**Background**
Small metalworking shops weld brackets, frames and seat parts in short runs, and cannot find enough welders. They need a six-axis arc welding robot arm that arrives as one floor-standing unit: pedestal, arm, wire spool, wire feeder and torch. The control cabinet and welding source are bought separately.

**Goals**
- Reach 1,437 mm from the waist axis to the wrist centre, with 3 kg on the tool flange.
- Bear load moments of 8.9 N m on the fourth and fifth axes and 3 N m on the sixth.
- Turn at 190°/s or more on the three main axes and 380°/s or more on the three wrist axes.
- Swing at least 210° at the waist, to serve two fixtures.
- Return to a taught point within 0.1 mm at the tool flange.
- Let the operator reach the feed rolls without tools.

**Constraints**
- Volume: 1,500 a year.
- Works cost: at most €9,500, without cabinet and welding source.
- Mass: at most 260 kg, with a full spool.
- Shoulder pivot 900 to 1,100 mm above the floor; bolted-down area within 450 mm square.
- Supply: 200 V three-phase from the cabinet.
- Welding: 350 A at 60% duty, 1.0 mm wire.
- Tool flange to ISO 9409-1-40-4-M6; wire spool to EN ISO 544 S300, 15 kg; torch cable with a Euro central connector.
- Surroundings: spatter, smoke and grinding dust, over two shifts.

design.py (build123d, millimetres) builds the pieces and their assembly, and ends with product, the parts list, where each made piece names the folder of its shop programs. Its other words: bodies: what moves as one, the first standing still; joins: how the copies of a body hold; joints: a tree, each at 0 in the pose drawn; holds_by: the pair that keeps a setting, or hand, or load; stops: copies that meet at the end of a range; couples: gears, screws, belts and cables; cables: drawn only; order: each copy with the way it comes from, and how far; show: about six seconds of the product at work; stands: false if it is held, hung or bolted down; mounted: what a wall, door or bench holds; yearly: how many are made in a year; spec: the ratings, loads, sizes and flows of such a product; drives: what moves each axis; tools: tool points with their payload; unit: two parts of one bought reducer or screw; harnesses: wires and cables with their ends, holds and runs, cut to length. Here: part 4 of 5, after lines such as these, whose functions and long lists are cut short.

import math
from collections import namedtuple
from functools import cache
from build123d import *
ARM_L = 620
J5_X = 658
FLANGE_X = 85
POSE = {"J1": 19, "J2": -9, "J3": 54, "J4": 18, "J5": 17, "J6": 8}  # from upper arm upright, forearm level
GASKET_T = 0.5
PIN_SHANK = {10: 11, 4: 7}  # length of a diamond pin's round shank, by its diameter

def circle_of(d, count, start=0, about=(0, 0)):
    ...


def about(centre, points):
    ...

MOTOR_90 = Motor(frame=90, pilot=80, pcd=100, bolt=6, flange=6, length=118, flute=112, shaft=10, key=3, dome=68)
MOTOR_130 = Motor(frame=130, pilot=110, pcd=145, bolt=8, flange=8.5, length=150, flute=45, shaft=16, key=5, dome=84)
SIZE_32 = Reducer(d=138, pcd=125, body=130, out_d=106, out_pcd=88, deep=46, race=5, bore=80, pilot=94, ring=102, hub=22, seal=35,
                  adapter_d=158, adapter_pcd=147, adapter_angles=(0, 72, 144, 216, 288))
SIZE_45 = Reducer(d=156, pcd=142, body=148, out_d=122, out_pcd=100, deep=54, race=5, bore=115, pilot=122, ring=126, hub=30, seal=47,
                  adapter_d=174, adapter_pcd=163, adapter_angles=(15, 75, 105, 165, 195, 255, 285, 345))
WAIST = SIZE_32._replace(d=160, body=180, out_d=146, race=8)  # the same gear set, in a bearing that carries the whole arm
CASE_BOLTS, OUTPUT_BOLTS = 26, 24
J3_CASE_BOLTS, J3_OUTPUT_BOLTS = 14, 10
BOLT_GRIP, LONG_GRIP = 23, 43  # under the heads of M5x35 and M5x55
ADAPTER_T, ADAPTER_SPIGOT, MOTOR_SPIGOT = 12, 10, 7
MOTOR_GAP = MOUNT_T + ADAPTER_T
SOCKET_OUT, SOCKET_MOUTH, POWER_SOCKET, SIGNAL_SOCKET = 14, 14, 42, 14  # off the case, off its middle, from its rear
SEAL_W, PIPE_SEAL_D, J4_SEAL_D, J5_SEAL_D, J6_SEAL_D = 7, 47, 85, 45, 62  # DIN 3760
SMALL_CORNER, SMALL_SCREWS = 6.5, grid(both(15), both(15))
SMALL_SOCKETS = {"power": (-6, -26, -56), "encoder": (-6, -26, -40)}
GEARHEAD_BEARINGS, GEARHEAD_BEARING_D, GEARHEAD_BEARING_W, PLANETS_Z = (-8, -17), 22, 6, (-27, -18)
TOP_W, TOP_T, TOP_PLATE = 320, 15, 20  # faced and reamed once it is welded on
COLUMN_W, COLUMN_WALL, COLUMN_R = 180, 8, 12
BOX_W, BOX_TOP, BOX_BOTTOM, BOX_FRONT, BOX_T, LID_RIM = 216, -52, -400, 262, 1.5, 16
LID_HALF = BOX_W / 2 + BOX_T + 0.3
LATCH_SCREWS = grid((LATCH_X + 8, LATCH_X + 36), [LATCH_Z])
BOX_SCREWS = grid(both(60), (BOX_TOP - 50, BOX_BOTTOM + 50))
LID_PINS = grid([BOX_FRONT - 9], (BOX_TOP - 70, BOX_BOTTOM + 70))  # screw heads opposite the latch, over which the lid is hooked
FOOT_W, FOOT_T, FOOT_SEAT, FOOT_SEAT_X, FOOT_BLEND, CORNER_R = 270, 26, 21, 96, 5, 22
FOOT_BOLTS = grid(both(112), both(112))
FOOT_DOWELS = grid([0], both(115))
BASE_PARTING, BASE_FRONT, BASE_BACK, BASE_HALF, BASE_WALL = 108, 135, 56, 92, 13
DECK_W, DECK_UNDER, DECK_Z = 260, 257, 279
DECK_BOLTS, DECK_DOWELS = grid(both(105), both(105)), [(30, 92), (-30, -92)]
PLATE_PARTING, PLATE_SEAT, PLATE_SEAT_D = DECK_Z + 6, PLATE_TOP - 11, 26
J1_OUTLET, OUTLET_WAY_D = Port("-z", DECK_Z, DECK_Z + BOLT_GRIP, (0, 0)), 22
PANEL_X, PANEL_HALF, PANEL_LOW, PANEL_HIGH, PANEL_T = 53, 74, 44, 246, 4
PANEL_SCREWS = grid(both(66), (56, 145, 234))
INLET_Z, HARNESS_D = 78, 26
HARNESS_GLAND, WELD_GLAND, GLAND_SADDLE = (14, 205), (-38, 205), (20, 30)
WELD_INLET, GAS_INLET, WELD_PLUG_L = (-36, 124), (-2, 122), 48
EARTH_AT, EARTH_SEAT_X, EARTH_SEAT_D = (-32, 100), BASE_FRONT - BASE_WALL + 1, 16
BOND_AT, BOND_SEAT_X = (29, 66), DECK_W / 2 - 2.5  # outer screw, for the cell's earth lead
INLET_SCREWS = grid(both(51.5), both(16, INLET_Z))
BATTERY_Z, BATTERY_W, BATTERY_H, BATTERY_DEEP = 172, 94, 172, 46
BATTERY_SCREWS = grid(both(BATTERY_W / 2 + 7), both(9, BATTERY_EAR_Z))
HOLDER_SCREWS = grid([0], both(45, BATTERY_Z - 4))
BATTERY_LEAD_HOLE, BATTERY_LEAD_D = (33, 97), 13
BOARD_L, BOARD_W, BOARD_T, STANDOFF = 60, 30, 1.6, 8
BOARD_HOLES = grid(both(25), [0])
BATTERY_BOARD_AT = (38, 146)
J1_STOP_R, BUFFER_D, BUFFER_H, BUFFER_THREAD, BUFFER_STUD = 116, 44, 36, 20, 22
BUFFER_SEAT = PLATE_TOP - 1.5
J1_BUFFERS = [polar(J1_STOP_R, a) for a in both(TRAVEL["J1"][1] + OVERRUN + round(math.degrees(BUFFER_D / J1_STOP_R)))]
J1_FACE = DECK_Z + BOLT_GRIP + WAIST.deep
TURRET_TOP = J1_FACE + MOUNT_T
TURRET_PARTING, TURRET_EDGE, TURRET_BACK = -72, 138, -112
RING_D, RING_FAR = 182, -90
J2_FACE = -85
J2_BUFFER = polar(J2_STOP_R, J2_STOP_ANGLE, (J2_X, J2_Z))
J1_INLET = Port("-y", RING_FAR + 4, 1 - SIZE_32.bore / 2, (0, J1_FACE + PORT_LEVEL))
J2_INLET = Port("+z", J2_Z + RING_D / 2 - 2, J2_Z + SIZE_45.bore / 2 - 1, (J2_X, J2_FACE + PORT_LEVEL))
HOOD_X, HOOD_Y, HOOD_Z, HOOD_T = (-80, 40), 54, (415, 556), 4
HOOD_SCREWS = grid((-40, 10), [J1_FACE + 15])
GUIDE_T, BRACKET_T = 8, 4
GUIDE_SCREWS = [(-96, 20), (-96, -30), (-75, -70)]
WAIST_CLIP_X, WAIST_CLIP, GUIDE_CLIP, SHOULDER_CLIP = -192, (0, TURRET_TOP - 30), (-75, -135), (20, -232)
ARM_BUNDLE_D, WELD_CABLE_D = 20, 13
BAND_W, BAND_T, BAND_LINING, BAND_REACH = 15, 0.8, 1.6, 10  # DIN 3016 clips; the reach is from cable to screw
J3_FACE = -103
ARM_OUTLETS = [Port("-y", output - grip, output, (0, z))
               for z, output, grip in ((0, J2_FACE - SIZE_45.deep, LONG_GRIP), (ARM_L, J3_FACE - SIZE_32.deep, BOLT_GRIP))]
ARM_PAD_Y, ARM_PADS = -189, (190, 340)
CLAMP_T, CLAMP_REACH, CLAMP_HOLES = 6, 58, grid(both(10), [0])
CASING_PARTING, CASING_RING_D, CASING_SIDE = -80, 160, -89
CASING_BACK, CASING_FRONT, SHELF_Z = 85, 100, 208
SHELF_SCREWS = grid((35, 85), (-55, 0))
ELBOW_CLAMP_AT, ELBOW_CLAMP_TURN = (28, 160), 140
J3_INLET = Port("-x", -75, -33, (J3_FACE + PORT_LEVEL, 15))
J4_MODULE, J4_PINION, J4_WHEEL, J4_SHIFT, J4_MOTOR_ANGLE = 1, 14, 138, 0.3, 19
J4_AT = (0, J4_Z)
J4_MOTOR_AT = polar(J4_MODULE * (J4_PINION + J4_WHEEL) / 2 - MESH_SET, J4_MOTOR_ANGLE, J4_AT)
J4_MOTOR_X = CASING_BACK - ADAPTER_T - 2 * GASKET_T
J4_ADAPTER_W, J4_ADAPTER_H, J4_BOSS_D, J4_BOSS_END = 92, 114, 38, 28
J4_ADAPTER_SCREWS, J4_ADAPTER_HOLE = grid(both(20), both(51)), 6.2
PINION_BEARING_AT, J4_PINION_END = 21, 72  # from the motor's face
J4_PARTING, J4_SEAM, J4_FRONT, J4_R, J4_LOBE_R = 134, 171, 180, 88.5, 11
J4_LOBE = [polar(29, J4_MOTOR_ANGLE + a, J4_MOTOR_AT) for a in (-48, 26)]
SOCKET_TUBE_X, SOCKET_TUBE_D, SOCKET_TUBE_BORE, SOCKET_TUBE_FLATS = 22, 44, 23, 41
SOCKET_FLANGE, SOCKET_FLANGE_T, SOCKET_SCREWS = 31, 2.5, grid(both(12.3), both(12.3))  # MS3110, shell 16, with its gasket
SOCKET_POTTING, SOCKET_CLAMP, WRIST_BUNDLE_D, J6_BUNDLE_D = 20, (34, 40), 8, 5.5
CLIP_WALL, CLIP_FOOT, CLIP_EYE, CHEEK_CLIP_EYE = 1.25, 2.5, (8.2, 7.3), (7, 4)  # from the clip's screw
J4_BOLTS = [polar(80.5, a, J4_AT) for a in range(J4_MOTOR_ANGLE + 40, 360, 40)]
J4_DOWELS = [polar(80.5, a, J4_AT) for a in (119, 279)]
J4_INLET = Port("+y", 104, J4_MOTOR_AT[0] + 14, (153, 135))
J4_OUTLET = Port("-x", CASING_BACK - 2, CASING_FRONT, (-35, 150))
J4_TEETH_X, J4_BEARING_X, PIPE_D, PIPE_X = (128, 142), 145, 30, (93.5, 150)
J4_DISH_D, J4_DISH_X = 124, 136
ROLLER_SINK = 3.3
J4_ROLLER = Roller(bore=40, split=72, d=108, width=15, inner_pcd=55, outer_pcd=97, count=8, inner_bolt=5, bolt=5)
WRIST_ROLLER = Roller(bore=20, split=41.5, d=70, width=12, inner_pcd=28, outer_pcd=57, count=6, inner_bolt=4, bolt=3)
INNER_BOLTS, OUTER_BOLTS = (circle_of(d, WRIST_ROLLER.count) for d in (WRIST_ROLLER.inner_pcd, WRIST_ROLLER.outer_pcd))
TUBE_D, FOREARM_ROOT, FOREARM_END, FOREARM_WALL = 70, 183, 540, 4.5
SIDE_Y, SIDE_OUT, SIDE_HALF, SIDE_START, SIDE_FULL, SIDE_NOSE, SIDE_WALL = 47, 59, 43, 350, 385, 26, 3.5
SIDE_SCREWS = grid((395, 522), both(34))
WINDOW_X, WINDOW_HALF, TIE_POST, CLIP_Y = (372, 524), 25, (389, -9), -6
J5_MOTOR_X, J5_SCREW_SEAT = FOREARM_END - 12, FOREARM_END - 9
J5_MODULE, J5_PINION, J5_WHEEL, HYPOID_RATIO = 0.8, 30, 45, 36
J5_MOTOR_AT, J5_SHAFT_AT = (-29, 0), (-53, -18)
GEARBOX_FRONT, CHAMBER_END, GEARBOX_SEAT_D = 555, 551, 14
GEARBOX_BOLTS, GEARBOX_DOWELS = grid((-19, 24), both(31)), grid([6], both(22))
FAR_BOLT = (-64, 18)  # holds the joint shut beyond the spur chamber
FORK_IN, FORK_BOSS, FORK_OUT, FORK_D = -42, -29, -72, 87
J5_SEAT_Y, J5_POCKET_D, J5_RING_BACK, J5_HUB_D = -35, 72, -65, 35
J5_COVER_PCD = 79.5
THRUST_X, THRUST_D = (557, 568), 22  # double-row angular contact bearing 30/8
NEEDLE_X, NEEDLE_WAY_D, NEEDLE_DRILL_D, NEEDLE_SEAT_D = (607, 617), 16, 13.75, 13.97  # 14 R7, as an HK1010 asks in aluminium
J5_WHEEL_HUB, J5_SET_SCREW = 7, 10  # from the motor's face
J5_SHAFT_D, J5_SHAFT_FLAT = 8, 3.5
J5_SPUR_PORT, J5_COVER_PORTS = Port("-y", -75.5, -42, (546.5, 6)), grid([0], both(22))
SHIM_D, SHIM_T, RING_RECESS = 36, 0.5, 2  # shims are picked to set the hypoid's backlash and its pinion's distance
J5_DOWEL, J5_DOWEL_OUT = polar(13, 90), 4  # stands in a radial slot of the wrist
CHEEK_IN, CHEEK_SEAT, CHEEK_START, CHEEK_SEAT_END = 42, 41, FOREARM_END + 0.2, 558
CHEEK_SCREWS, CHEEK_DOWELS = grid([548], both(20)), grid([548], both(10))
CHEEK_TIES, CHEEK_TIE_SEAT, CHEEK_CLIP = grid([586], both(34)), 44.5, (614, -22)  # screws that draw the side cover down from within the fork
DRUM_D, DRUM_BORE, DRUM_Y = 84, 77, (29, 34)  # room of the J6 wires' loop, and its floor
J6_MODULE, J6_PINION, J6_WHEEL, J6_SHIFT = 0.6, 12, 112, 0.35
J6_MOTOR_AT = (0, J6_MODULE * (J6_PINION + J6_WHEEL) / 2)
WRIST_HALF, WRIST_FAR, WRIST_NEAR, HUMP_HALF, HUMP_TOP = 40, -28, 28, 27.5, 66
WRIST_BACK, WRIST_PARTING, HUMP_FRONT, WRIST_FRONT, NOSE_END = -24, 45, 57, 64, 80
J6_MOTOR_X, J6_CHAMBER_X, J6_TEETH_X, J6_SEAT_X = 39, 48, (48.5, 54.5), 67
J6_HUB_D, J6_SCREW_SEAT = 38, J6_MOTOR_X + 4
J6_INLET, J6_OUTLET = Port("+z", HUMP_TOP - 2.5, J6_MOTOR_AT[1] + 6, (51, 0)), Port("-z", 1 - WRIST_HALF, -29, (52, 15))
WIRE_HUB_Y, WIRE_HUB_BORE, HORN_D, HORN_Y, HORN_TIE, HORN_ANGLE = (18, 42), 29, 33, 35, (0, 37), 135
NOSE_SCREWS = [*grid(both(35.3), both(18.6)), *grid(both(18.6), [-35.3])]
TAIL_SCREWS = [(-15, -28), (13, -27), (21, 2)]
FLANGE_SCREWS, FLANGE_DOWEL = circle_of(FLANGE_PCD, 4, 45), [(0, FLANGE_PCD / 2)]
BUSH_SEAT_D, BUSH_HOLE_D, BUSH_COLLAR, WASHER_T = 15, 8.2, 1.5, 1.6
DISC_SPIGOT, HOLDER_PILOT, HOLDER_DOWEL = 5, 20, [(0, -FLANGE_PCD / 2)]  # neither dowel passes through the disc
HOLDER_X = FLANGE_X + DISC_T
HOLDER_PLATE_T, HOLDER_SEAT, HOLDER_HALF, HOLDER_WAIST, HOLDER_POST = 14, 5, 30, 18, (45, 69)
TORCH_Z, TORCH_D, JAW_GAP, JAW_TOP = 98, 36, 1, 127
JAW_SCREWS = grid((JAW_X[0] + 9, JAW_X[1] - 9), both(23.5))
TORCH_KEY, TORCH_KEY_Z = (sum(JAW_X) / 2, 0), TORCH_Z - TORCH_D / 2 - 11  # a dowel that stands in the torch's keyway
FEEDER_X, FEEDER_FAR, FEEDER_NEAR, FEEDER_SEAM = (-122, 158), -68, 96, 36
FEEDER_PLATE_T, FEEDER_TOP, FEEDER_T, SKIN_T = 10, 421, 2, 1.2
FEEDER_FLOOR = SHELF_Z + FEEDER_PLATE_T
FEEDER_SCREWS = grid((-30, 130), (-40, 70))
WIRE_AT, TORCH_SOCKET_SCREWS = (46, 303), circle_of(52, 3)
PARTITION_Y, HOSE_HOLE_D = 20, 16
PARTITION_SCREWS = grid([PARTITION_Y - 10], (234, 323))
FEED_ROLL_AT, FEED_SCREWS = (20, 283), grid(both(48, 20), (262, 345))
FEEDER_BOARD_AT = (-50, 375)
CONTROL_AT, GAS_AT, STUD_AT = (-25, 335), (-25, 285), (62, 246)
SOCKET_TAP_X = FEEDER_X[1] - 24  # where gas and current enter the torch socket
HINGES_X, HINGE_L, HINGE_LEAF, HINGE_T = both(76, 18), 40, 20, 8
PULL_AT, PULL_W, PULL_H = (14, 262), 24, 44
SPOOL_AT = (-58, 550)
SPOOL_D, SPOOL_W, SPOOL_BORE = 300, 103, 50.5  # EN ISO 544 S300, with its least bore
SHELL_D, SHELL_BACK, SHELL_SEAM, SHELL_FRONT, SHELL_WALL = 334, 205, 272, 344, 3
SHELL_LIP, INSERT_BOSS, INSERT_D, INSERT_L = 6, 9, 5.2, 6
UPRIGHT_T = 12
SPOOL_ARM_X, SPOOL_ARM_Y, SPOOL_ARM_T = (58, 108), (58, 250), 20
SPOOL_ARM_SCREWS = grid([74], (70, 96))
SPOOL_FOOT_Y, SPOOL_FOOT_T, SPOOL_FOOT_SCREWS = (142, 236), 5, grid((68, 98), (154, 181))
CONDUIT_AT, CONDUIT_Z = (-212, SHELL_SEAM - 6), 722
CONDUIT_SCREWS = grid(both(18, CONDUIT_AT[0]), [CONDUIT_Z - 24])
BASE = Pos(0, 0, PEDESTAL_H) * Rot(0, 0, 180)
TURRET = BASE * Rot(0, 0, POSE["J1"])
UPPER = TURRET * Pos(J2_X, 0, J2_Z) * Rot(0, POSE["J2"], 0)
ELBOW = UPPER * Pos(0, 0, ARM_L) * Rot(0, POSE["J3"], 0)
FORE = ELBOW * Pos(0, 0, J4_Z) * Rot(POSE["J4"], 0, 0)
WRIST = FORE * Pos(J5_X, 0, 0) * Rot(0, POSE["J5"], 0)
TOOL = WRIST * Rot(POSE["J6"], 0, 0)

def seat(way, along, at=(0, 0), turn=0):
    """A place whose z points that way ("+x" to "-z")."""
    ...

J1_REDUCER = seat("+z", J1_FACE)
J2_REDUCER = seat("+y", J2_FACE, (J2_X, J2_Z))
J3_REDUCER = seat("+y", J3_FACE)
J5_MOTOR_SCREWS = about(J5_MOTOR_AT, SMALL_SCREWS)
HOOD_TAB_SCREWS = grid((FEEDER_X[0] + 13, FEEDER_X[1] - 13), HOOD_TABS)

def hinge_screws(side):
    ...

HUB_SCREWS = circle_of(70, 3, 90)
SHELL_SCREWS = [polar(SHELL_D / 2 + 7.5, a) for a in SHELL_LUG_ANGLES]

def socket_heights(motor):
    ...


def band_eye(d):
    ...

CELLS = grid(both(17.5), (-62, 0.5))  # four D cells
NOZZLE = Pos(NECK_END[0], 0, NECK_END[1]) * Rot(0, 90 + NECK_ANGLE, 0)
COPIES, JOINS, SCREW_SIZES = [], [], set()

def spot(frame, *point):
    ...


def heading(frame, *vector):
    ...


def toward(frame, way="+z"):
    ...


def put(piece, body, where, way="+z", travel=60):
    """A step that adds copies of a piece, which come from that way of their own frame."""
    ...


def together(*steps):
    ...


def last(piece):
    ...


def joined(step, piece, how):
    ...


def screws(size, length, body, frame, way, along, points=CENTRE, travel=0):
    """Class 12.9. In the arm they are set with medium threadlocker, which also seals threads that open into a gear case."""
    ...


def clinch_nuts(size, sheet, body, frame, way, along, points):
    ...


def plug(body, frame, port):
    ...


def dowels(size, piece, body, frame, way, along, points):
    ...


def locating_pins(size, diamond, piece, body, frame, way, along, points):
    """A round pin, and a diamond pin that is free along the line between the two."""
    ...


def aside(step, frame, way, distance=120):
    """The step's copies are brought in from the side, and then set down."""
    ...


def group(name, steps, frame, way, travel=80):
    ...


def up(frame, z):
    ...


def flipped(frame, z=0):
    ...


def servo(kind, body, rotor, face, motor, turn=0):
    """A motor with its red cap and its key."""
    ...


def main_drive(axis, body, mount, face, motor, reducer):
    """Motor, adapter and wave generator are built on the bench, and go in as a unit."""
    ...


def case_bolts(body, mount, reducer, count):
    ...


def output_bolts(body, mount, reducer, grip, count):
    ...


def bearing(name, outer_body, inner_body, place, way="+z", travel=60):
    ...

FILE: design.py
def board_on_spacers(name, body, place, sheet):
    return [put("Board spacer", body, [place * Pos(*point, -STANDOFF) for point in BOARD_HOLES], travel=15),
            screws(3, sheet + 4, body, place, "-z", -STANDOFF - sheet, BOARD_HOLES),
            put(name, body, place, travel=20),
            screws(3, 5, body, place, "+z", BOARD_T, BOARD_HOLES)]


J1_MOTOR = up(TURRET * J1_REDUCER, MOTOR_GAP) * Rot(0, 0, 180)
J2_MOTOR = up(TURRET * J2_REDUCER, MOTOR_GAP) * Rot(0, 0, 90)
J3_MOTOR = up(ELBOW * J3_REDUCER, MOTOR_GAP) * Rot(0, 0, 180)
J4_ADAPTER = ELBOW * seat("-x", J4_MOTOR_X, J4_MOTOR_AT)
J4_MOTOR = J4_ADAPTER * Rot(0, 0, 90)
J5_MOTOR = FORE * seat("+x", J5_MOTOR_X - GASKET_T, J5_MOTOR_AT, 90)
J6_MOTOR = WRIST * seat("+x", J6_MOTOR_X - GASKET_T, J6_MOTOR_AT)
FOREARM_CLIP, LOOP_CLIP = FORE * seat("+y", CLIP_Y, (TIE_POST[0], 0)), FORE * seat("+y", SIDE_Y, CHEEK_CLIP)
BATTERY_BOARD = BASE * seat("+x", PANEL_X + STANDOFF, BATTERY_BOARD_AT, 90)
FEEDER_BOARD = ELBOW * seat("-y", PARTITION_Y - FEEDER_T - STANDOFF, FEEDER_BOARD_AT)
INLET = BASE * seat("-x", PANEL_X - PANEL_T, (0, INLET_Z))
BATTERY = BASE * seat("+x", BASE_FRONT, (0, BATTERY_Z - 4))
SPOOL = TURRET * Pos(SPOOL_AT[0], 0, SPOOL_AT[1])
SPOOL_HUB = SPOOL * seat("+y", SHELL_BACK + SHELL_WALL)


def meshed(line, wheel_turn, wheel_teeth, pinion_teeth):
    """The turn at which a pinion meshes; line is the direction from wheel to pinion."""
    return line + 180 + 180 / pinion_teeth + (line - wheel_turn) * wheel_teeth / pinion_teeth


J4_ROTOR_TURN = -meshed(J4_MOTOR_ANGLE, POSE["J4"], J4_WHEEL, J4_PINION) - 90
J4_ROTOR = J4_MOTOR * Rot(0, 0, J4_ROTOR_TURN)
J5_LINE = math.degrees(math.atan2(J5_MOTOR_AT[1] - J5_SHAFT_AT[1], J5_MOTOR_AT[0] - J5_SHAFT_AT[0]))
J5_ROTOR = FORE * seat("+x", J5_MOTOR_X - GASKET_T, J5_MOTOR_AT, meshed(J5_LINE, 0, J5_WHEEL, J5_PINION))
J5_SHAFT = FORE * seat("+x", J5_MOTOR_X, J5_SHAFT_AT)
J6_SHAFT = J6_MOTOR * Rot(0, 0, meshed(90, POSE["J6"], J6_WHEEL, J6_PINION))
J4_AXIS, J6_AXIS = FORE * seat("+x", 0), TOOL * seat("+x", 0)


def pedestal_steps():
    return [put("Pedestal sole", "base", BASE),
            joined(put("Pedestal column", "base", BASE), "Pedestal sole", "weld"),  # fillet welds, MAG
            joined(put("Pedestal top", "base", BASE), "Pedestal column", "weld"),
            *locating_pins("10x20", "Diamond pin", "Pedestal top", "base", BASE, "+z", -PIN_SHANK[10], FOOT_DOWELS)]


def junction_steps():
    box = [put("Junction box", "base", BASE),
           clinch_nuts(3, "Junction box", "base", BASE, "-y", BOX_W / 2 - BOX_T, LATCH_SCREWS),
           clinch_nuts(3, "Junction box", "base", BASE, "+y", BOX_T - BOX_W / 2, LID_PINS),
           screws(3, 5, "base", BASE, "-y", -BOX_W / 2, LID_PINS)]
    swing = {"at": spot(BASE, BOX_FRONT - 12, BOX_T - LID_HALF, 0), "axis": toward(BASE, "-z"), "angle": 4}
    return [*group("junction box", box, BASE, "+x"),
            screws(6, 10, "base", BASE, "+x", COLUMN_W / 2 + BOX_T, BOX_SCREWS),
            {**aside(put("Junction lid", "base", BASE, "-y", 4), BASE, "+x", 60), "turn": swing},
            put("Lid latch", "base", BASE, "+y"),
            screws(3, 8, "base", BASE, "+y", BOX_W / 2 + 4, LATCH_SCREWS, 20)]


def base_steps():
    mount = TURRET * J1_REDUCER
    output = BASE * J1_REDUCER
    plate = [put("Base plate", "base", BASE),
             put("O-ring 56", "base", up(output, 0.75 - WAIST.deep)),
             together(put("Waist reducer case", "turret", mount), put("Waist reducer output", "base", output)),
             output_bolts("base", output, WAIST, BOLT_GRIP, OUTPUT_BOLTS),
             plug("base", BASE, J1_OUTLET),
             put("Stop buffer", "base", [BASE * seat("+z", BUFFER_SEAT, at) for at in J1_BUFFERS])]
    return [put("Base", "base", BASE),
            *[aside(screws(16, 55, "base", BASE, "+z", FOOT_SEAT, FOOT_BOLTS[k::2]), BASE, way) for k, way in enumerate(("-y", "+y"))],
            put("Nut M16", "base", [BASE * seat("-z", -TOP_T, at) for at in FOOT_BOLTS], travel=20),
            screws(4, 8, "base", BASE, "-x", EARTH_SEAT_X - 1, [EARTH_AT], 90),
            put("Washer M6", "base", BASE * seat("+x", BOND_SEAT_X, BOND_AT), travel=20),
            screws(6, 10, "base", BASE, "+x", BOND_SEAT_X + WASHER_T, [BOND_AT]),
            put("Battery holder", "base", BATTERY),
            screws(4, 8, "base", BASE, "+x", BASE_FRONT + 2, HOLDER_SCREWS),
            joined(put("D cell", "base", [BATTERY * seat("+y", v, (u, 22.1)) for u, v in CELLS], "-y"), "Battery holder", "snap"),
            put("Battery cover", "base", BASE * seat("+x", BASE_FRONT)),
            screws(4, 10, "base", BASE, "+x", BASE_FRONT + 3, BATTERY_SCREWS),
            *locating_pins("10x20", "Diamond pin", "Base", "base", BASE, "+z", DECK_Z - PIN_SHANK[10], DECK_DOWELS),
            *group("base plate", plate, BASE, "+z"),
            screws(12, 30, "base", BASE, "+z", PLATE_SEAT, DECK_BOLTS)]


def panel_steps():
    """The connector panel is wired on the bench, and goes on and comes off as one with the arm's harness."""
    face = PANEL_X - PANEL_T
    fittings = (("Harness gland", 40, HARNESS_GLAND), ("Welding gland", 25, WELD_GLAND), ("Welding socket", 28, WELD_INLET), ("Gas union", 12, GAS_INLET))
    panel = [put("Connector plate", "base", BASE),
             *[step for piece, thread, at in fittings for step in fitting_steps(piece, thread, "base", BASE * seat("-x", face, at), PANEL_T)],
             together(put("Inlet socket", "base", INLET), put("Inlet plug", "base", INLET)),
             screws(4, 8, "base", BASE, "-x", face - 4, INLET_SCREWS),
             *board_on_spacers("Battery board", "base", BATTERY_BOARD, PANEL_T)]
    return [*group("connector panel", panel, BASE, "-x", 220), screws(5, 12, "base", BASE, "-x", face, PANEL_SCREWS)]


def turret_steps():
    mount = TURRET * J1_REDUCER
    turret = [put("Turret", "turret", TURRET), put("Stop buffer", "turret", TURRET * seat("-z", J1_FACE, (J1_STOP_R, 0))),
              put("Stop buffer", "turret", TURRET * seat("-y", RING_FAR, J2_BUFFER)), plug("turret", TURRET, J1_INLET), plug("turret", TURRET, J2_INLET)]
    return [put("O-ring 102", "turret", up(mount, -0.75)),
            *group("turret", turret, TURRET, "+z"),
            case_bolts("turret", mount, WAIST, CASE_BOLTS),
            *main_drive("J1", "turret", mount, J1_MOTOR, MOTOR_90, WAIST),
            put("Harness guide", "turret", TURRET),
            screws(6, 20, "turret", TURRET, "+z", TURRET_TOP + GUIDE_T, GUIDE_SCREWS)]


ARM_CLAMPS = [UPPER * seat("-y", ARM_PAD_Y, (0, z)) for z in ARM_PADS]
CASING_CLAMP = ELBOW * seat("-y", CASING_SIDE, ELBOW_CLAMP_AT, ELBOW_CLAMP_TURN)


def clamp_steps(body, place):
    return [put("Clamp plate", body, place, travel=20), screws(6, 14, body, place, "+z", CLAMP_T, CLAMP_HOLES)]


def arm_steps():
    shoulder, elbow = TURRET * J2_REDUCER, ELBOW * J3_REDUCER
    low, high = UPPER * seat("+y", J2_FACE), UPPER * seat("+y", J3_FACE, (0, ARM_L))
    arm = [put("Upper arm", "upper arm", UPPER),
           *[plug("upper arm", UPPER, port) for port in ARM_OUTLETS],
           put("O-ring 56", "upper arm", up(low, 0.75 - SIZE_45.deep)),
           together(put("Reducer case 45", "turret", shoulder), put("Reducer output 45", "upper arm", low)),
           output_bolts("upper arm", low, SIZE_45, LONG_GRIP, OUTPUT_BOLTS),
           put("O-ring 126", "turret", up(shoulder, -0.75)),
           *clamp_steps("upper arm", ARM_CLAMPS[0]), *clamp_steps("upper arm", ARM_CLAMPS[1])]
    casing = [put("Elbow casing", "elbow", ELBOW), *clamp_steps("elbow", CASING_CLAMP),
              joined(put("Oil seal 30", "elbow", ELBOW * seat("-x", CASING_FRONT, J4_AT), "-z"), "Elbow casing", "press"),
              plug("elbow", ELBOW, J3_INLET), plug("elbow", ELBOW, J4_OUTLET),
              *locating_pins("4x14", "Diamond pin 4x14", "Elbow casing", "elbow", ELBOW, "+x", CASING_FRONT - PIN_SHANK[4], J4_DOWELS)]
    return [*group("upper arm", arm, UPPER, "-y", 20),
            case_bolts("turret", shoulder, SIZE_45, CASE_BOLTS),
            *main_drive("J2", "turret", shoulder, J2_MOTOR, MOTOR_130, SIZE_45),
            put("O-ring 56", "upper arm", up(high, 0.75 - SIZE_32.deep)),
            together(put("Reducer case 32", "elbow", elbow), put("Reducer output 32", "upper arm", high)),
            output_bolts("upper arm", high, SIZE_32, BOLT_GRIP, J3_OUTPUT_BOLTS),
            put("O-ring 102", "elbow", up(elbow, -0.75)),
            *group("elbow casing", casing, ELBOW, "+y"),
            case_bolts("elbow", elbow, SIZE_32, J3_CASE_BOLTS),
            *main_drive("J3", "elbow", elbow, J3_MOTOR, MOTOR_90, SIZE_32)]


def j5_motor_steps():
    return [together(put("Wrist motor", "forearm", J5_MOTOR), put("Wrist rotor", "J5 rotor", J5_ROTOR)),
            joined(put("J5 pinion", "J5 rotor", J5_ROTOR), "Wrist rotor", "glue"),  # retaining compound
            put("Wrist motor gasket", "forearm", J5_MOTOR)]


def j6_motor_steps():
    races = [up(J6_MOTOR, z) for z in GEARHEAD_BEARINGS]
    return [together(put("J6 motor", "wrist", J6_MOTOR), put("J6 rotor", "J6 rotor", J6_MOTOR), put("Gearhead case", "wrist", J6_MOTOR),
                     put("Gearhead shaft", "J6 shaft", J6_SHAFT), bearing("Gearhead bearing", "wrist", "J6 shaft", races)),
            joined(put("J6 pinion", "J6 shaft", J6_SHAFT), "Gearhead shaft", "glue"),  # retaining compound
            put("Wrist motor gasket", "wrist", J6_MOTOR)]


def roller_steps(outer_body, outer, inner_body, inner):
    return [together(put("Wrist bearing outer ring", outer_body, outer), put("Wrist bearing inner ring", inner_body, inner)),
            screws(3, 14, outer_body, outer, "+z", WRIST_ROLLER.width - ROLLER_SINK, OUTER_BOLTS)]


def wrist_steps():
    flange = [put("Tool flange", "flange", J6_AXIS), dowels("6x12", "Tool flange", "flange", TOOL, "+x", FLANGE_X - 7, FLANGE_DOWEL)]
    nose = [put("Wrist nose", "wrist", WRIST),
            *roller_steps("wrist", WRIST * seat("-x", J6_SEAT_X), "flange", flipped(J6_AXIS, J6_SEAT_X)),
            *group("tool flange", flange, J6_AXIS, "+z"),
            put("J6 gear", "flange", J6_AXIS, "-z"),
            screws(4, 25, "flange", J6_AXIS, "-z", J6_TEETH_X[0], INNER_BOLTS),
            joined(put("Oil seal 50", "wrist", WRIST * seat("+x", NOSE_END - SEAL_W)), "Wrist nose", "press")]
    return [put("Wrist housing", "wrist", WRIST),
            joined(put("Wire hub", "wrist", WRIST * seat("+y", 0, turn=-HORN_ANGLE)), "Wrist housing", "glue"),  # retaining compound
            *group("J6 drive", j6_motor_steps(), WRIST, "-x", 120),
            screws(3, 10, "wrist", WRIST, "+x", J6_SCREW_SEAT, about(J6_MOTOR_AT, SMALL_SCREWS), 40),
            *group("wrist nose", nose, WRIST, "+x"),  # on flange sealant
            screws(3, 20, "wrist", WRIST, "+x", NOSE_END - 3.5, NOSE_SCREWS),
            plug("wrist", WRIST, J6_INLET), plug("wrist", WRIST, J6_OUTLET)]


def gearbox_steps():
    rear, front = (up(J5_SHAFT, x[0] - J5_MOTOR_X) for x in (THRUST_X, NEEDLE_X))
    roller, cover = FORE * seat("-y", J5_SEAT_Y, (J5_X, 0)), FORE * seat("-y", FORK_OUT, (J5_X, 0))
    hub, ring = (WRIST * seat("+y", y, turn=180) for y in (J5_SEAT_Y, J5_RING_BACK))
    shaft = [put("Hypoid pinion", "J5 shaft", J5_SHAFT), bearing("Thrust bearing", "forearm", "J5 shaft", rear, "-z")]
    keyed_hub = [put("J5 hub", "wrist", hub),
                 joined(put("Journal key", "wrist", hub, "+y", 15), "J5 hub", "press"),
                 dowels("4x10", "J5 hub", "wrist", hub, "+z", WRIST_FAR - J5_SEAT_Y + J5_DOWEL_OUT - 10, [J5_DOWEL])]
    gearbox = [put("J5 gearbox", "forearm", FORE),
               joined(put("Oil seal 35", "forearm", FORE * seat("+y", FORK_BOSS - 5, (J5_X, 0))), "J5 gearbox", "press"),
               *roller_steps("forearm", roller, "wrist", WRIST * seat("-y", J5_SEAT_Y)),
               plug("forearm", FORE, J5_SPUR_PORT),
               together(joined(put("Needle bearing cup", "forearm", front, "-z", 90), "J5 gearbox", "press"), put("Needle bearing needles", "J5 shaft", front)),
               put("Pinion shim", "forearm", up(J5_SHAFT, THRUST_X[1] - J5_MOTOR_X), "-z"),
               *group("J5 shaft", shaft, FORE, "-x", 110),
               put("Ring nut", "forearm", up(J5_SHAFT, -J5_MOTOR_X), "-z"),  # with threadlocker
               put("J5 wheel", "J5 shaft", J5_SHAFT, "-z"),
               put("Thin nut M6", "J5 shaft", flipped(J5_SHAFT, J5_WHEEL_HUB), travel=10),
               put("Set screw", "J5 shaft", J5_SHAFT * seat("+x", J5_SHAFT_FLAT + 4, (0, J5_SET_SCREW)), travel=10)]
    return [*group("J5 gearbox", gearbox, FORE, "+x"),  # on flange sealant
            screws(6, 20, "forearm", FORE, "+x", FOREARM_END + 10, GEARBOX_BOLTS),
            aside(screws(6, 25, "forearm", FORE, "+x", GEARBOX_FRONT, [FAR_BOLT]), FORE, "-y", 30),
            *group("J5 hub", keyed_hub, hub, "+z"),
            *group("wrist", wrist_steps(), WRIST, "+y", 100),  # on flange sealant
            put("J5 shim", "wrist", WRIST * seat("-y", J5_SEAT_Y - WRIST_ROLLER.width)),
            put("Hypoid ring", "wrist", ring, "-z"),
            screws(4, 45, "wrist", ring, "-z", RING_RECESS, INNER_BOLTS),
            *group("J5 cover", [put("J5 cover", "forearm", cover), put("O-ring 69", "forearm", up(cover, -2.5), "-z")], cover, "+z"),
            screws(3, 10, "forearm", cover, "+z", 4, circle_of(J5_COVER_PCD, 6)),
            put("Grease plug", "forearm", [cover * seat("+z", 4, at) for at in J5_COVER_PORTS], travel=15)]

def forearm_steps():
    roller = ELBOW * seat("+x", J4_BEARING_X, J4_AT, 22.5)
    cheek = [put("Wire plate", "forearm", FORE), joined(put("Oil seal 35", "forearm", FORE * seat("+y", DRUM_Y[0], (J5_X, 0)), "-z"), "Wire plate", "press")]
    return [put("J4 housing", "elbow", ELBOW),
            put("J4 cover", "elbow", ELBOW, "+x"),  # on flange sealant
            screws(5, 20, "elbow", ELBOW, "+x", J4_FRONT, J4_LOBE),
            together(put("J4 bearing outer ring", "elbow", roller, "-z"), put("J4 bearing inner ring", "forearm", up(J4_AXIS, J4_BEARING_X) * Rot(0, 0, 22.5), "-z")),
            screws(5, 30, "elbow", ELBOW, "+x", J4_FRONT, circle_of(J4_ROLLER.outer_pcd, J4_ROLLER.count, 22.5, J4_AT)),
            joined(put("Oil seal 70", "elbow", ELBOW * seat("+x", J4_FRONT - 8, J4_AT)), "J4 cover", "press"),
            plug("elbow", ELBOW, J4_INLET),
            put("J4 spindle", "forearm", J4_AXIS),
            put("Forearm", "forearm", FORE, "+x"),
            put("J4 gear", "forearm", J4_AXIS, "-z"),
            screws(5, 55, "forearm", J4_AXIS, "-z", J4_DISH_X, circle_of(J4_ROLLER.inner_pcd, J4_ROLLER.count, 22.5)),
            joined(put("Cable pipe", "forearm", J4_AXIS, "-z"), "J4 gear", "glue"),  # retaining compound
            {"group": "J5 motor", "steps": j5_motor_steps()},
            {"put": ["@J5 motor"], "path": [[22.5 * v for v in toward(FORE, "-x")], [110 * v for v in toward(FORE, "+y")]]},
            screws(3, 10, "forearm", FORE, "+x", J5_SCREW_SEAT, J5_MOTOR_SCREWS),
            *locating_pins("4x14", "Diamond pin 4x14", "Forearm", "forearm", FORE, "+x", FOREARM_END - PIN_SHANK[4], GEARBOX_DOWELS),
            *gearbox_steps(),
            *locating_pins("4x14", "Diamond pin 4x14", "J5 gearbox", "forearm", FORE, "+y", CHEEK_SEAT - 8.5, CHEEK_DOWELS),
            *group("wire plate", cheek, FORE, "+y"),  # on flange sealant, which also fills the seam to the forearm
            screws(5, 16, "forearm", FORE, "+y", SIDE_Y, CHEEK_SCREWS)]


def j4_drive_steps():
    ball = up(J4_ROTOR, -J4_BOSS_END)
    pinion = [put("J4 pinion", "J4 rotor", J4_ROTOR), bearing("Bearing 6903", "elbow", "J4 rotor", ball), put("Circlip", "J4 rotor", up(J4_ROTOR, -PINION_BEARING_AT))]
    JOINS.append(["Bearing 6903 outer ring-1", "J4 adapter-1", "glue"])  # retaining compound
    unit = [*servo(90, "elbow", "J4 rotor", J4_MOTOR, MOTOR_90, J4_ROTOR_TURN),
            put("J4 motor gasket", "elbow", up(J4_ADAPTER, -GASKET_T), "-z"),
            put("J4 adapter", "elbow", J4_ADAPTER, "-z"),
            screws(6, 16, "elbow", J4_MOTOR, "+z", MOTOR_90.flange, circle_of(MOTOR_90.pcd, 4, 45)),
            put("Draw nut", "J4 rotor", J4_ROTOR, "-z"),
            *group("J4 pinion", pinion, J4_MOTOR, "-z"),
            put("Sealing washer", "J4 rotor", flipped(J4_ROTOR, -J4_PINION_END)),
            screws(4, 35, "J4 rotor", J4_ROTOR, "-z", -J4_PINION_END - 1),
            put("J4 adapter gasket", "elbow", up(J4_ADAPTER, -ADAPTER_T - 2 * GASKET_T), "-z", 80)]
    return [*group("J4 drive", unit, J4_MOTOR, "+z", 100), screws(5, 20, "elbow", J4_ADAPTER, "+z", -GASKET_T, J4_ADAPTER_SCREWS)]


def fitting_steps(piece, thread, body, place, sheet):
    return [put(piece, body, place, travel=30), put(f"Thin nut M{thread}", body, flipped(place, -sheet), travel=20)]


HINGES = [ELBOW * Pos(x, FEEDER_SEAM, FEEDER_TOP + HINGE_T) for x in HINGES_X]
COUPLER = ELBOW * seat("-x", SOCKET_TUBE_X, J4_AT)
VALVE = ELBOW * seat("+x", FEEDER_X[0] + FEEDER_T, GAS_AT, 180)
TORCH_SOCKET = ELBOW * seat("+x", FEEDER_X[1], WIRE_AT)
DOOR_LATCH = ELBOW * seat("+y", FEEDER_NEAR, PULL_AT)


def wrist_wiring_steps():
    return [put("Wrist socket", "elbow", COUPLER),
            screws(3, 8, "elbow", COUPLER, "+z", SOCKET_FLANGE_T, SOCKET_SCREWS),
            put("Wire clip", "forearm", FOREARM_CLIP, travel=90),
            screws(3, 8, "forearm", FOREARM_CLIP, "+z", CLIP_FOOT, travel=90),
            put("Loop clip", "forearm", LOOP_CLIP),
            screws(3, 8, "forearm", LOOP_CLIP, "+z", CLIP_FOOT)]


# Where the arm's two harnesses are anchored: they run along x, the main one on the side of +y
ANCHOR_SEATS = {"waist": ("turret", TURRET * seat("-x", WAIST_CLIP_X, WAIST_CLIP, -90), HARNESS_D),
                "guide": ("turret", TURRET * seat("+z", TURRET_TOP + GUIDE_T, GUIDE_CLIP, -90), ARM_BUNDLE_D),
                "shoulder": ("turret", TURRET * seat("+z", TURRET_TOP + GUIDE_T, SHOULDER_CLIP), ARM_BUNDLE_D),
                **{name: (body, plate * seat("+z", CLAMP_T, (CLAMP_REACH, 0), 90), ARM_BUNDLE_D)
                   for name, body, plate in (("arm low", "upper arm", ARM_CLAMPS[0]), ("arm high", "upper arm", ARM_CLAMPS[1]), ("elbow", "elbow", CASING_CLAMP))}}
MAIN_CLIPS, WELDING_CLIPS = {}, {}


def anchor_steps():
    """One screw shuts both clips of an anchor, which lie back to back."""
    steps = []
    for name, (body, place, d) in ANCHOR_SEATS.items():
        for clips, size, at in ((MAIN_CLIPS, d, place), (WELDING_CLIPS, WELD_CABLE_D, up(place, 2 * BAND_T) * Rot(0, 0, 180))):
            steps.append(put(f"Band clip {size}", body, at, travel=20))
            clips[name] = (last(f"Band clip {size}"), at, size)
        steps.append(screws(6, 12, body, place, "+z", 4 * BAND_T))
    return steps


def feeder_steps():
    back, floor = FEEDER_X[0], FEEDER_FLOOR + FEEDER_T
    partition = [put("Feeder partition", "elbow", ELBOW),
                 clinch_nuts(4, "Feeder partition", "elbow", ELBOW, "-y", PARTITION_Y - FEEDER_T, FEED_SCREWS),
                 clinch_nuts(3, "Feeder partition", "elbow", ELBOW, "+x", back + 2 * FEEDER_T, PARTITION_SCREWS),
                 clinch_nuts(3, "Feeder partition", "elbow", ELBOW, "-x", FEEDER_X[1] - 2 * FEEDER_T, PARTITION_SCREWS)]
    case = [put("Feeder frame", "elbow", ELBOW),
            clinch_nuts(3, "Feeder frame", "elbow", ELBOW, "+y", FEEDER_FAR + SKIN_T + FEEDER_T, HOOD_TAB_SCREWS),
            clinch_nuts(4, "Feeder frame", "elbow", TORCH_SOCKET, "-z", -FEEDER_T, TORCH_SOCKET_SCREWS),
            *group("partition", partition, ELBOW, "+z", 220),
            *[screws(3, 8, "elbow", ELBOW, way, x, PARTITION_SCREWS) for way, x in zip(("-x", "+x"), FEEDER_X)],
            put("Hose grommet", "elbow", ELBOW * seat("+y", PARTITION_Y, (SOCKET_TAP_X, WIRE_AT[1])), travel=20),
            *board_on_spacers("Feeder board", "elbow", FEEDER_BOARD, FEEDER_T),
            together(put("Feed unit", "elbow", ELBOW, "+y", 160), put("Feed roll", "feed roll", ELBOW * seat("+y", 0, FEED_ROLL_AT))),
            screws(4, 14, "elbow", ELBOW, "+y", PARTITION_Y + 8, FEED_SCREWS),
            put("Torch socket", "elbow", TORCH_SOCKET, travel=90),
            screws(4, 8, "elbow", TORCH_SOCKET, "+z", 2, TORCH_SOCKET_SCREWS),
            *fitting_steps("Conduit fitting", 12, "elbow", ELBOW * seat("-x", back, WIRE_AT), FEEDER_T),
            *fitting_steps("Control socket", 16, "elbow", ELBOW * seat("-x", back, CONTROL_AT), FEEDER_T),
            *fitting_steps("Welding socket", 28, "elbow", ELBOW * seat("-x", back, STUD_AT), FEEDER_T),
            *fitting_steps("Gas valve", 12, "elbow", VALVE, FEEDER_T)]
    hood = [put("Feeder hood", "elbow", ELBOW), clinch_nuts(3, "Feeder hood", "elbow", ELBOW, "-z", FEEDER_TOP - SKIN_T, hinge_screws(-1))]
    door = [put("Feeder door", "door", ELBOW), clinch_nuts(3, "Feeder door", "door", ELBOW, "-z", FEEDER_TOP - SKIN_T, hinge_screws(1))]
    latch = together(joined(put("Latch frame", "door", DOOR_LATCH), "Feeder door", "snap"), put("Latch slider", "latch", DOOR_LATCH))
    swing = {"at": spot(DOOR_LATCH, 0, PULL_H / 2, 0), "axis": toward(DOOR_LATCH, "-x"), "angle": 30}
    door.append({**latch, "turn": swing, "from": toward(DOOR_LATCH * Rot(-swing["angle"], 0, 0), "-y")})
    return [put("Feeder plate", "elbow", ELBOW),
            screws(8, 25, "elbow", ELBOW, "+z", FEEDER_FLOOR, SHELF_SCREWS),
            *group("feeder", case, ELBOW, "+z"),
            screws(6, 12, "elbow", ELBOW, "+z", floor, FEEDER_SCREWS),
            *group("hood", hood, ELBOW, "+z", 220),
            screws(3, 6, "elbow", ELBOW, "-y", FEEDER_FAR, HOOD_TAB_SCREWS),
            {"group": "door", "steps": door},
            aside({"put": ["@door"], "from": toward(ELBOW), "travel": 8}, ELBOW, "+y", 80),
            *[together(put("Hinge fixed leaf", "elbow", place * Rot(0, 0, 180)), put("Hinge moving leaf", "door", place)) for place in HINGES],
            screws(3, 8, "elbow", ELBOW, "+z", FEEDER_TOP + HINGE_T - 3.5, hinge_screws(-1)),
            screws(3, 8, "door", ELBOW, "+z", FEEDER_TOP + HINGE_T - 3.5, hinge_screws(1))]


def spool_steps():
    foot = up(TURRET, TURRET_TOP + SPOOL_ARM_T)
    case = [put("Spool case", "turret", SPOOL),
            joined(put("Insert M4", "turret", [SPOOL * seat("-y", SHELL_SEAM - INSERT_BOSS, at) for at in SHELL_SCREWS], travel=80), "Spool case", "press")]
    return [put("Turret hood", "turret", TURRET, "+z", 220),
            screws(6, 14, "turret", TURRET, "+y", TURRET_EDGE + HOOD_T, HOOD_SCREWS),
            put("Spool arm", "turret", TURRET, "+y", 120),
            screws(10, 35, "turret", TURRET, "+z", TURRET_TOP + SPOOL_ARM_T, SPOOL_ARM_SCREWS, 200),
            *group("spool carrier", [put("Spool foot", "turret", foot), joined(put("Spool upright", "turret", TURRET), "Spool foot", "weld")], TURRET, "+y", 120),
            screws(6, 20, "turret", foot, "+z", SPOOL_FOOT_T, SPOOL_FOOT_SCREWS),
            *group("conduit bracket", [put("Conduit bracket", "turret", TURRET),
                                       *fitting_steps("Conduit fitting", 12, "turret", TURRET * seat("+z", CONDUIT_Z, CONDUIT_AT), BRACKET_T)], TURRET, "+z"),
            screws(6, 12, "turret", TURRET, "-y", SHELL_BACK - UPRIGHT_T - BRACKET_T, CONDUIT_SCREWS),
            *group("spool case", case, SPOOL, "+y", 150),
            put("Case spacer", "turret", [SPOOL * seat("+y", SHELL_BACK, at) for at in HUB_SCREWS], travel=80),
            together(put("Hub spindle", "turret", SPOOL_HUB, travel=80), put("Hub sleeve", "spool", SPOOL_HUB)),
            screws(6, 25, "turret", SPOOL, "-y", SHELL_BACK - UPRIGHT_T, HUB_SCREWS),
            put("Wire spool", "spool", up(SPOOL_HUB, 16), travel=130),
            put("Hub nut", "spool", up(SPOOL_HUB, 16 + SPOOL_W), travel=20),
            put("Spool lid", "turret", SPOOL, "+y", 90),
            screws(4, 14, "turret", SPOOL, "+y", SHELL_SEAM + 4, SHELL_SCREWS)]


def torch_steps():
    back, axis = HOLDER_X + HOLDER_SEAT, TOOL * seat("+x", 0, (0, TORCH_Z))
    holder = [put("Torch holder", "flange", TOOL),
              dowels("6x12", "Torch holder", "flange", TOOL, "-x", HOLDER_X + 7, HOLDER_DOWEL),
              dowels("4x14", "Torch holder", "flange", TOOL, "+z", TORCH_KEY_Z, [TORCH_KEY])]
    return [put("Insulating disc", "flange", up(J6_AXIS, FLANGE_X)),
            *group("torch holder", holder, TOOL, "+x"),
            put("Insulating bush", "flange", [TOOL * seat("+x", back, at) for at in FLANGE_SCREWS], travel=20),
            put("Washer M6", "flange", [TOOL * seat("+x", back + BUSH_COLLAR, at) for at in FLANGE_SCREWS], travel=20),
            screws(6, 25, "flange", TOOL, "+x", back + BUSH_COLLAR + WASHER_T, FLANGE_SCREWS),
            together(put("Torch neck", "flange", TOOL), put("Torch body", "flange", axis), put("Gas nozzle", "flange", TOOL * NOZZLE), put("Contact tip", "flange", TOOL * NOZZLE)),
            joined(put("Torch clamp", "flange", TOOL), "Torch body", "clamp"),
            screws(5, 25, "flange", TOOL, "+z", TORCH_Z + JAW_GAP + 12, JAW_SCREWS),
            put("Torch plug", "elbow", TORCH_SOCKET)]


ORDER = [*pedestal_steps(), *base_steps(), *junction_steps(), *turret_steps(), *arm_steps(),
         *group("forearm unit", forearm_steps(), ELBOW, "+x"),  # on flange sealant
         screws(5, 90, "elbow", ELBOW, "+x", J4_FRONT, J4_BOLTS, 150),
         put("Socket tube", "elbow", ELBOW * seat("+x", 0, J4_AT), "-z", 30),
         *j4_drive_steps(),
         *wrist_wiring_steps(), *feeder_steps(), *panel_steps(), *anchor_steps(),
         aside(put("Wrist tail", "wrist", WRIST, "-x", 44.5), WRIST, "+z"),  # on flange sealant
         aside(screws(4, 20, "wrist", WRIST, "-x", WRIST_BACK - 13, TAIL_SCREWS, 30), WRIST, "-z"),
         *group("side cover", [put("Side cover", "forearm", FORE), joined(put("Side gasket", "forearm", FORE * seat("+y", SIDE_Y), "-z"), "Side cover", "glue")], FORE, "+y"),
         screws(4, 12, "forearm", FORE, "+y", SIDE_Y + 5, SIDE_SCREWS),
         aside(screws(3, 8, "forearm", FORE, "-y", CHEEK_TIE_SEAT, CHEEK_TIES[:1]), FORE, "-z"),
         aside(screws(3, 8, "forearm", FORE, "-y", CHEEK_TIE_SEAT, CHEEK_TIES[1:], 11.5), FORE, "+z"),
         *spool_steps(), *torch_steps()]


# ======== Wiring
# The controller's cabinet feeds the heavy-duty connector; it holds the breakers, and its stop circuit cuts motor power and brake release.
#   200 V three-phase, one amplifier an axis: J2 9 A, J1, J3 and J4 3 A, J5 1.4 A, J6 0.6 A; U, V, W and earth in each power cable
#   24 V brake release, 0.5 A a brake, in the same cable
#   5 V 0.2 A, serial data and backup for each encoder: three twisted pairs, screened all the way to the motor
#   6 V encoder backup: four D cells, through fuse and diode of the battery board, spliced to the six backup pairs; it has no contact in the connector
#   24 V 2.5 A for the wire feed motor, from a four-quadrant amplifier in the cabinet that holds its speed by its encoder (5 V), brakes and reverses it
#   24 V 0.2 A for the gas valve, from an output of the cabinet; all of the feeder's lines run in its control cable, to its terminal board
#   Earth: from the connector's earth contact to a screw in the base, and through each power cable to the link that carries its motor
#   Welding current and shielding gas: the source's cable and hose plug into the outside of a coupling and a union in the connector plate;
#   the arm's cable and hose start at their inner ends, and leave the base through the glands
AXES = ("J1", "J2", "J3", "J4", "J5", "J6")
AMPS = {"J1": 3, "J2": 9, "J3": 3, "J4": 3, "J5": 1.4, "J6": 0.6}
POWER_CABLE = {9: ("6x2.5 robot cable", 10.2), 3: ("6x0.5 robot cable", 6.2), **dict.fromkeys((1.4, 0.6), ("6x0.25 robot cable", 5))}
ENCODER_CORE, WRIST_SUPPLY_CORE = 0.14, 0.34  # mm2; the wrist's encoders are the farthest, and have a heavier supply pair as far as the elbow
ENCODER_KIND = f"7x{ENCODER_CORE} screened robot cable, three pairs and drain"
ENCODER_CABLE = {**dict.fromkeys(AXES[:4], (ENCODER_KIND, 4.4)), **dict.fromkeys(AXES[4:], (f"{ENCODER_KIND}, supply pair {WRIST_SUPPLY_CORE}", 4.8))}
SPLICED = [("VBAT", "orange", 0.001), ("GND", "brown", 0.001), ("SCREEN", "grey", 0)]
WRIST_PINS = 13  # of the wrist socket, for each axis
SERVOS = {"J1": ("Motor 90-1", J1_MOTOR, MOTOR_90), "J2": ("Motor 130-1", J2_MOTOR, MOTOR_130),
          "J3": ("Motor 90-2", J3_MOTOR, MOTOR_90), "J4": ("Motor 90-3", J4_MOTOR, MOTOR_90)}


def power_cores(axis):
    amps = AMPS[axis]
    return [(f"{axis} U", "brown", amps), (f"{axis} V", "black", amps), (f"{axis} W", "grey", amps), ("PE", "green-yellow", 0),
            (f"{axis} BK+", "red", 0.5), (f"{axis} BK-", "blue", 0.5)]


def encoder_cores(axis):
    return [(f"{axis} +5V", "red", 0.2), (f"{axis} 0V", "black", 0.2), (f"{axis} D+", "white", 0.01), (f"{axis} D-", "green", 0.01), *SPLICED]


def sized_cores(axis):
    """Of an encoder's cable in the main harness."""
    return [(net, f"{colour} {WRIST_SUPPLY_CORE if n < 2 and axis not in SERVOS else ENCODER_CORE} mm2", amps) for n, (net, colour, amps) in enumerate(encoder_cores(axis))]


def end(on, by, frame, point, out, **more):
    return {"on": on, "by": by, "at": spot(frame, *point), "out": heading(frame, *out), **more}


def hold(frame, point, along, **by):
    return {**by, "at": spot(frame, *point), "along": heading(frame, *along)}


def tied(*via):
    return {"via": list(via), "cover": "ties"}


def anchored(clips, way):
    return {name: hold(place, (0, *band_eye(d)), (way, 0, 0), by=clip, after=clip) for name, (clip, place, d) in clips.items()}


def motor_plugs():
    ends = {}
    for axis, (copy, face, motor) in SERVOS.items():
        for kind, plug, z in zip(("power", "encoder"), ("M17 6", "M12 8"), socket_heights(motor)):
            ends[f"{axis} {kind}"] = end(copy, plug, face, (motor.frame / 2 + SOCKET_OUT, SOCKET_MOUTH, z), (0, 1, 0), keyed="labelled, and by length")
    return ends


def cable(kind, d, start, finish, cores, near=0, far=0):
    """Its cores take the pins after those given."""
    return {"kind": kind, "d": d, "from": start, "to": finish,
            "cores": [[net, str(near + n), str(far + n), colour, amps] for n, (net, colour, amps) in enumerate(cores, 1)]}


def motor_cables():
    cables = []
    for k, axis in enumerate(AXES):
        power, encoder, far = (f"{axis} power", f"{axis} encoder", (0, 0)) if axis in SERVOS else ("wrist", "wrist", (WRIST_PINS * (k - 4), WRIST_PINS * (k - 4) + 6))
        cables += [cable(*POWER_CABLE[AMPS[axis]], "inlet", power, power_cores(axis), 10 * k, far[0]),
                   cable(*ENCODER_CABLE[axis], "strip", encoder, sized_cores(axis), 7 * k, far[1])]
    return cables


def stripped_cores():
    """Beyond the encoder cables' jackets: supply and data go to the connector, backup pairs and drain wires to three crimped splices."""
    cores = [[net, f"strip.{7 * k + n}", f"inlet.{10 * k + 6 + n}" if n < 5 else f"splices.{n - 4}", f"{core} PTFE", amps]
             for k, axis in enumerate(AXES) for n, (net, core, amps) in enumerate(sized_cores(axis), 1)]
    return [*cores, *wires(SPLICED[:2], "battery", "splices", "AWG24"), ["SCREEN", "splices.3", "inlet.69", "AWG22 grey", 0]]


def wires(nets, start, finish, size):
    return [[net, f"{start}.{n}", f"{finish}.{n}", f"{size} {colour}", amps] for n, (net, colour, amps) in enumerate(nets, 1)]


FEED_ENCODER_NETS = [("+5V", "orange", 0.05), ("GND", "brown", 0.05), ("A", "white", 0.01), ("B", "green", 0.01)]
VALVE_NETS = [("GAS", "yellow", 0.2), ("0V", "blue", 0.2)]
FEEDER_NETS = [("M+", "red", 2.5), ("M-", "black", 2.5), *VALVE_NETS, *FEED_ENCODER_NETS]
SADDLE_X, ON_BENCH = PANEL_X - PANEL_T - sum(GLAND_SADDLE) / 2, {"after": "Battery board-1"}
REAR = FEEDER_X[0]
MAIN_HARNESS = {
    "name": "Main", "after": "@connector panel",
    "ends": {"inlet": end("Inlet socket-1", "mould", INLET, (0, 0, -6), (0, 0, -1), **ON_BENCH),  # crimp contacts, latched in the insert
             "strip": hold(BASE, (100, 6, 125), (0, 0, 1), by="strip"),
             "splices": hold(BASE, (92, 44, 104), (0, 0, 1), by="splice", row=toward(BASE, "+x"), pitch=5),
             "battery": {"board": "Battery board-1", "ref": "J2", **ON_BENCH},
             "gas in": end("Gas union-1", "fitting", BASE, (PANEL_X - PANEL_T + 12, *GAS_INLET), (1, 0, 0), **ON_BENCH),
             **motor_plugs(),
             "wrist": end("Wrist socket-1", "M23 26", COUPLER, (0, 0, 18), (0, 0, 1)),
             "control": end("Control socket-1", "M17 8", ELBOW, (REAR - 14, *CONTROL_AT), (-1, 0, 0), keyed="labelled, and by length"),
             "gas": end("Gas valve-1", "fitting", ELBOW, (REAR - 14, *GAS_AT), (-1, 0, 0))},
    "holds": {"inside": hold(BASE, (100, 6, 155), (0, 0, 1)),
              "gland": hold(BASE, (SADDLE_X, *HARNESS_GLAND), (-1, 0, 0), by="Harness gland-1", **ON_BENCH),
              **anchored(MAIN_CLIPS, 1),
              "fork": hold(ELBOW, (-150, -10, -20), (-0.5, 0.6, -0.6))},
    "runs": [["inlet", 75, "strip", 30, "inside"], ["strip", 50, "splices", 40, "battery"], ["gas in", 56, "inside"], ["inside", 98, "gland"],
             {"via": ["gland", 480, spot(BASE, -190, -80, 185), "waist"], "cover": "grey sleeve"},
             tied("waist", 275, "guide"), tied("guide", 125, "shoulder"),
             *[["waist", free, spot(TURRET, -150, -95, z), f"J1 {kind}"] for kind, z, free in (("power", 466, 295), ("encoder", 490, 320))],
             *[["waist", free, spot(TURRET, -170, 45, 425), spot(TURRET, -85, y, 398), spot(TURRET, 20, y, 400), f"J2 {kind}"]
               for kind, y, free in (("power", 88, 390), ("encoder", 104, 405))],
             tied("shoulder", 495, spot(UPPER, 62, -208, -30), "arm low"),
             tied("arm low", 155, "arm high"),
             tied("arm high", 675, spot(UPPER, 90, -260, 490), spot(UPPER, 205, -230, 680), "elbow"),  # an open loop for all of J3's travel
             tied("elbow", 220, "wrist"), ["elbow", 195, "J4 power"], ["elbow", 205, "J4 encoder"],
             tied("elbow", 280, "fork"), ["fork", 180, "J3 power"], ["fork", 185, "J3 encoder"],
             ["fork", 555, spot(ELBOW, -260, 0, -30), spot(ELBOW, -280, -20, 150), "control"],
             ["fork", 465, spot(ELBOW, -235, 10, -20), spot(ELBOW, -230, -10, 140), "gas"]],
    "cables": [*motor_cables(),
               cable("8x0.34 screened robot cable", 7, "inlet", "control", FEEDER_NETS, 60),
               {"kind": "PU hose black", "d": 6, "from": "gas in", "to": "gas"}],
    "wires": stripped_cores(),
}
WELD_CABLE, WELD_AMPS = "70 mm2 flex black", 271  # rubber welding cable H01N2-D; 350 A at 60% duty
WELDING_HARNESS = {
    "name": "Welding", "after": "@connector panel",
    "ends": {"base": end("Welding socket-2", "screw", BASE, (PANEL_X - PANEL_T + 12, *WELD_INLET), (1, 0, 0), amps=400, mm2=70, **ON_BENCH),
             "feeder": end("Welding socket-1", "screw", ELBOW, (REAR - WELD_PLUG_L, *STUD_AT), (-1, 0, 0), amps=400, mm2=70)},
    "holds": {"gland": hold(BASE, (SADDLE_X, *WELD_GLAND), (-1, 0, 0), by="Welding gland-1", **ON_BENCH), **anchored(WELDING_CLIPS, -1)},
    "runs": [["base", 185, spot(BASE, 104, -37, 165), "gland", 520, spot(BASE, -160, -110, 190), "waist", 220, "guide", 180, "shoulder", 620, spot(UPPER, 70, -275, -40), "arm low", 155, "arm high",
              715, spot(UPPER, 100, -280, 485), spot(UPPER, 218, -250, 692), "elbow",
              800, spot(ELBOW, -150, -30, 5), spot(ELBOW, -270, 30, -30), spot(ELBOW, -300, 50, 110), "feeder"]],
    "wires": [["WELD", "base.1", "feeder.1", WELD_CABLE, WELD_AMPS]],
}


def round_j5(frame, angle):
    return frame * Rot(0, -angle, 0)


def wrist_plugs():
    return {f"{axis} {kind}": end(motor, housing, face, SMALL_SOCKETS[kind], (1, 0, 0), row=toward(face))
            for axis, motor, face in (("J5", "Wrist motor-1", J5_MOTOR), ("J6", "J6 motor-1", J6_MOTOR))
            for kind, housing in (("power", "Micro-Fit 2x3"), ("encoder", "Micro-Fit 2x4"))}


# Potted into its socket on the bench; its four small plugs are drawn in from the elbow, through pipe and hub.
# It takes J4 as twist between the socket's clamp and a clip, and J5 as bend, in a coil that winds and unwinds in the cheek's drum.
COIL_R, COIL_TOP, COIL_FOOT = 29, SIDE_Y + CHEEK_CLIP_EYE[1], WIRE_HUB_Y[1] - 2
COIL_ANGLES = range(-90, 720 + HORN_ANGLE - 90, 45)
COIL = [spot(round_j5(FORE * Pos(J5_X, 0, 0), angle), COIL_R, COIL_TOP + (COIL_FOOT - COIL_TOP) * k / (len(COIL_ANGLES) - 1), 0) for k, angle in enumerate(COIL_ANGLES)]
DESCENT = [spot(round_j5(WRIST, HORN_ANGLE + angle), r, y, 0) for angle, r, y in ((90, 16, 40), (180, 12, 34), (250, 11, 22))]
WRIST_HARNESS = {
    "name": "Wrist", "after": "Wrist socket-1",
    "ends": {"socket": end("Wrist socket-1", "mould", COUPLER, (0, 0, -SOCKET_POTTING), (0, 0, -1)), **wrist_plugs()},
    "holds": {"elbow": hold(COUPLER, (0, 0, -sum(SOCKET_CLAMP) / 2), (0, 0, -1), by="Wrist socket-1"),
              "forearm": hold(FOREARM_CLIP, (0, *CLIP_EYE), (1, 0, 0), by="Wire clip-1", after="Wire clip-1"),
              "cheek": hold(LOOP_CLIP, (0, *CHEEK_CLIP_EYE), (1, 0, 0), by="Loop clip-1", after="Loop clip-1"),
              "hub": hold(round_j5(WRIST, HORN_ANGLE), ((HORN_D + J6_BUNDLE_D) / 2, COIL_FOOT, 0), (0, 0, 1), tie="Wire hub-1")},
    "runs": [["socket", sum(SOCKET_CLAMP) / 2 - SOCKET_POTTING, "elbow"], {"via": ["elbow", 335, "forearm"], "cover": "braid"},
             tied("forearm", 100, spot(FORE, 446, 4, 14), "J5 power"), ["forearm", 125, spot(FORE, 462, 4, 24), "J5 encoder"],
             {"via": ["forearm", 250, spot(FORE, 505, SIDE_Y + 3, 0), spot(FORE, 555, SIDE_Y + 4, -6), "cheek"], "cover": "braid"},
             {"via": ["cheek", 480, *COIL, "hub"], "cover": "braid"},
             ["hub", 108, *DESCENT, "J6 power"], ["hub", 106, *DESCENT, "J6 encoder"]],
    "wires": [[net, f"socket.{WRIST_PINS * k + n}", f"{axis} power.{n}", f"AWG24 {colour} PTFE flex 600 V", amps]
              for k, axis in enumerate(AXES[4:]) for n, (net, colour, amps) in enumerate(power_cores(axis), 1)],
    "cables": [cable("7x0.08 screened torsion robot cable, three pairs and drain", 3.2, "socket", f"{axis} encoder", encoder_cores(axis), WRIST_PINS * k + 6)
               for k, axis in enumerate(AXES[4:])],
}
CELL_HARNESS = {
    "name": "Cells", "after": "Battery holder-1",
    "ends": {"holder": end("Battery holder-1", "lead", BATTERY, (20, -65, 12), (0, -1, 0), row=toward(BATTERY, "+x"), pitch=3),
             "board": {"board": "Battery board-1", "ref": "J1"}},
    "runs": [{"via": ["holder", 130, spot(BASE, BASE_FRONT - 6, *BATTERY_LEAD_HOLE), "board"], "cover": "twisted"}],
    "wires": wires([("CELLS", "red", 0.01), ("GND", "black", 0.01)], "holder", "board", "AWG24"),
}
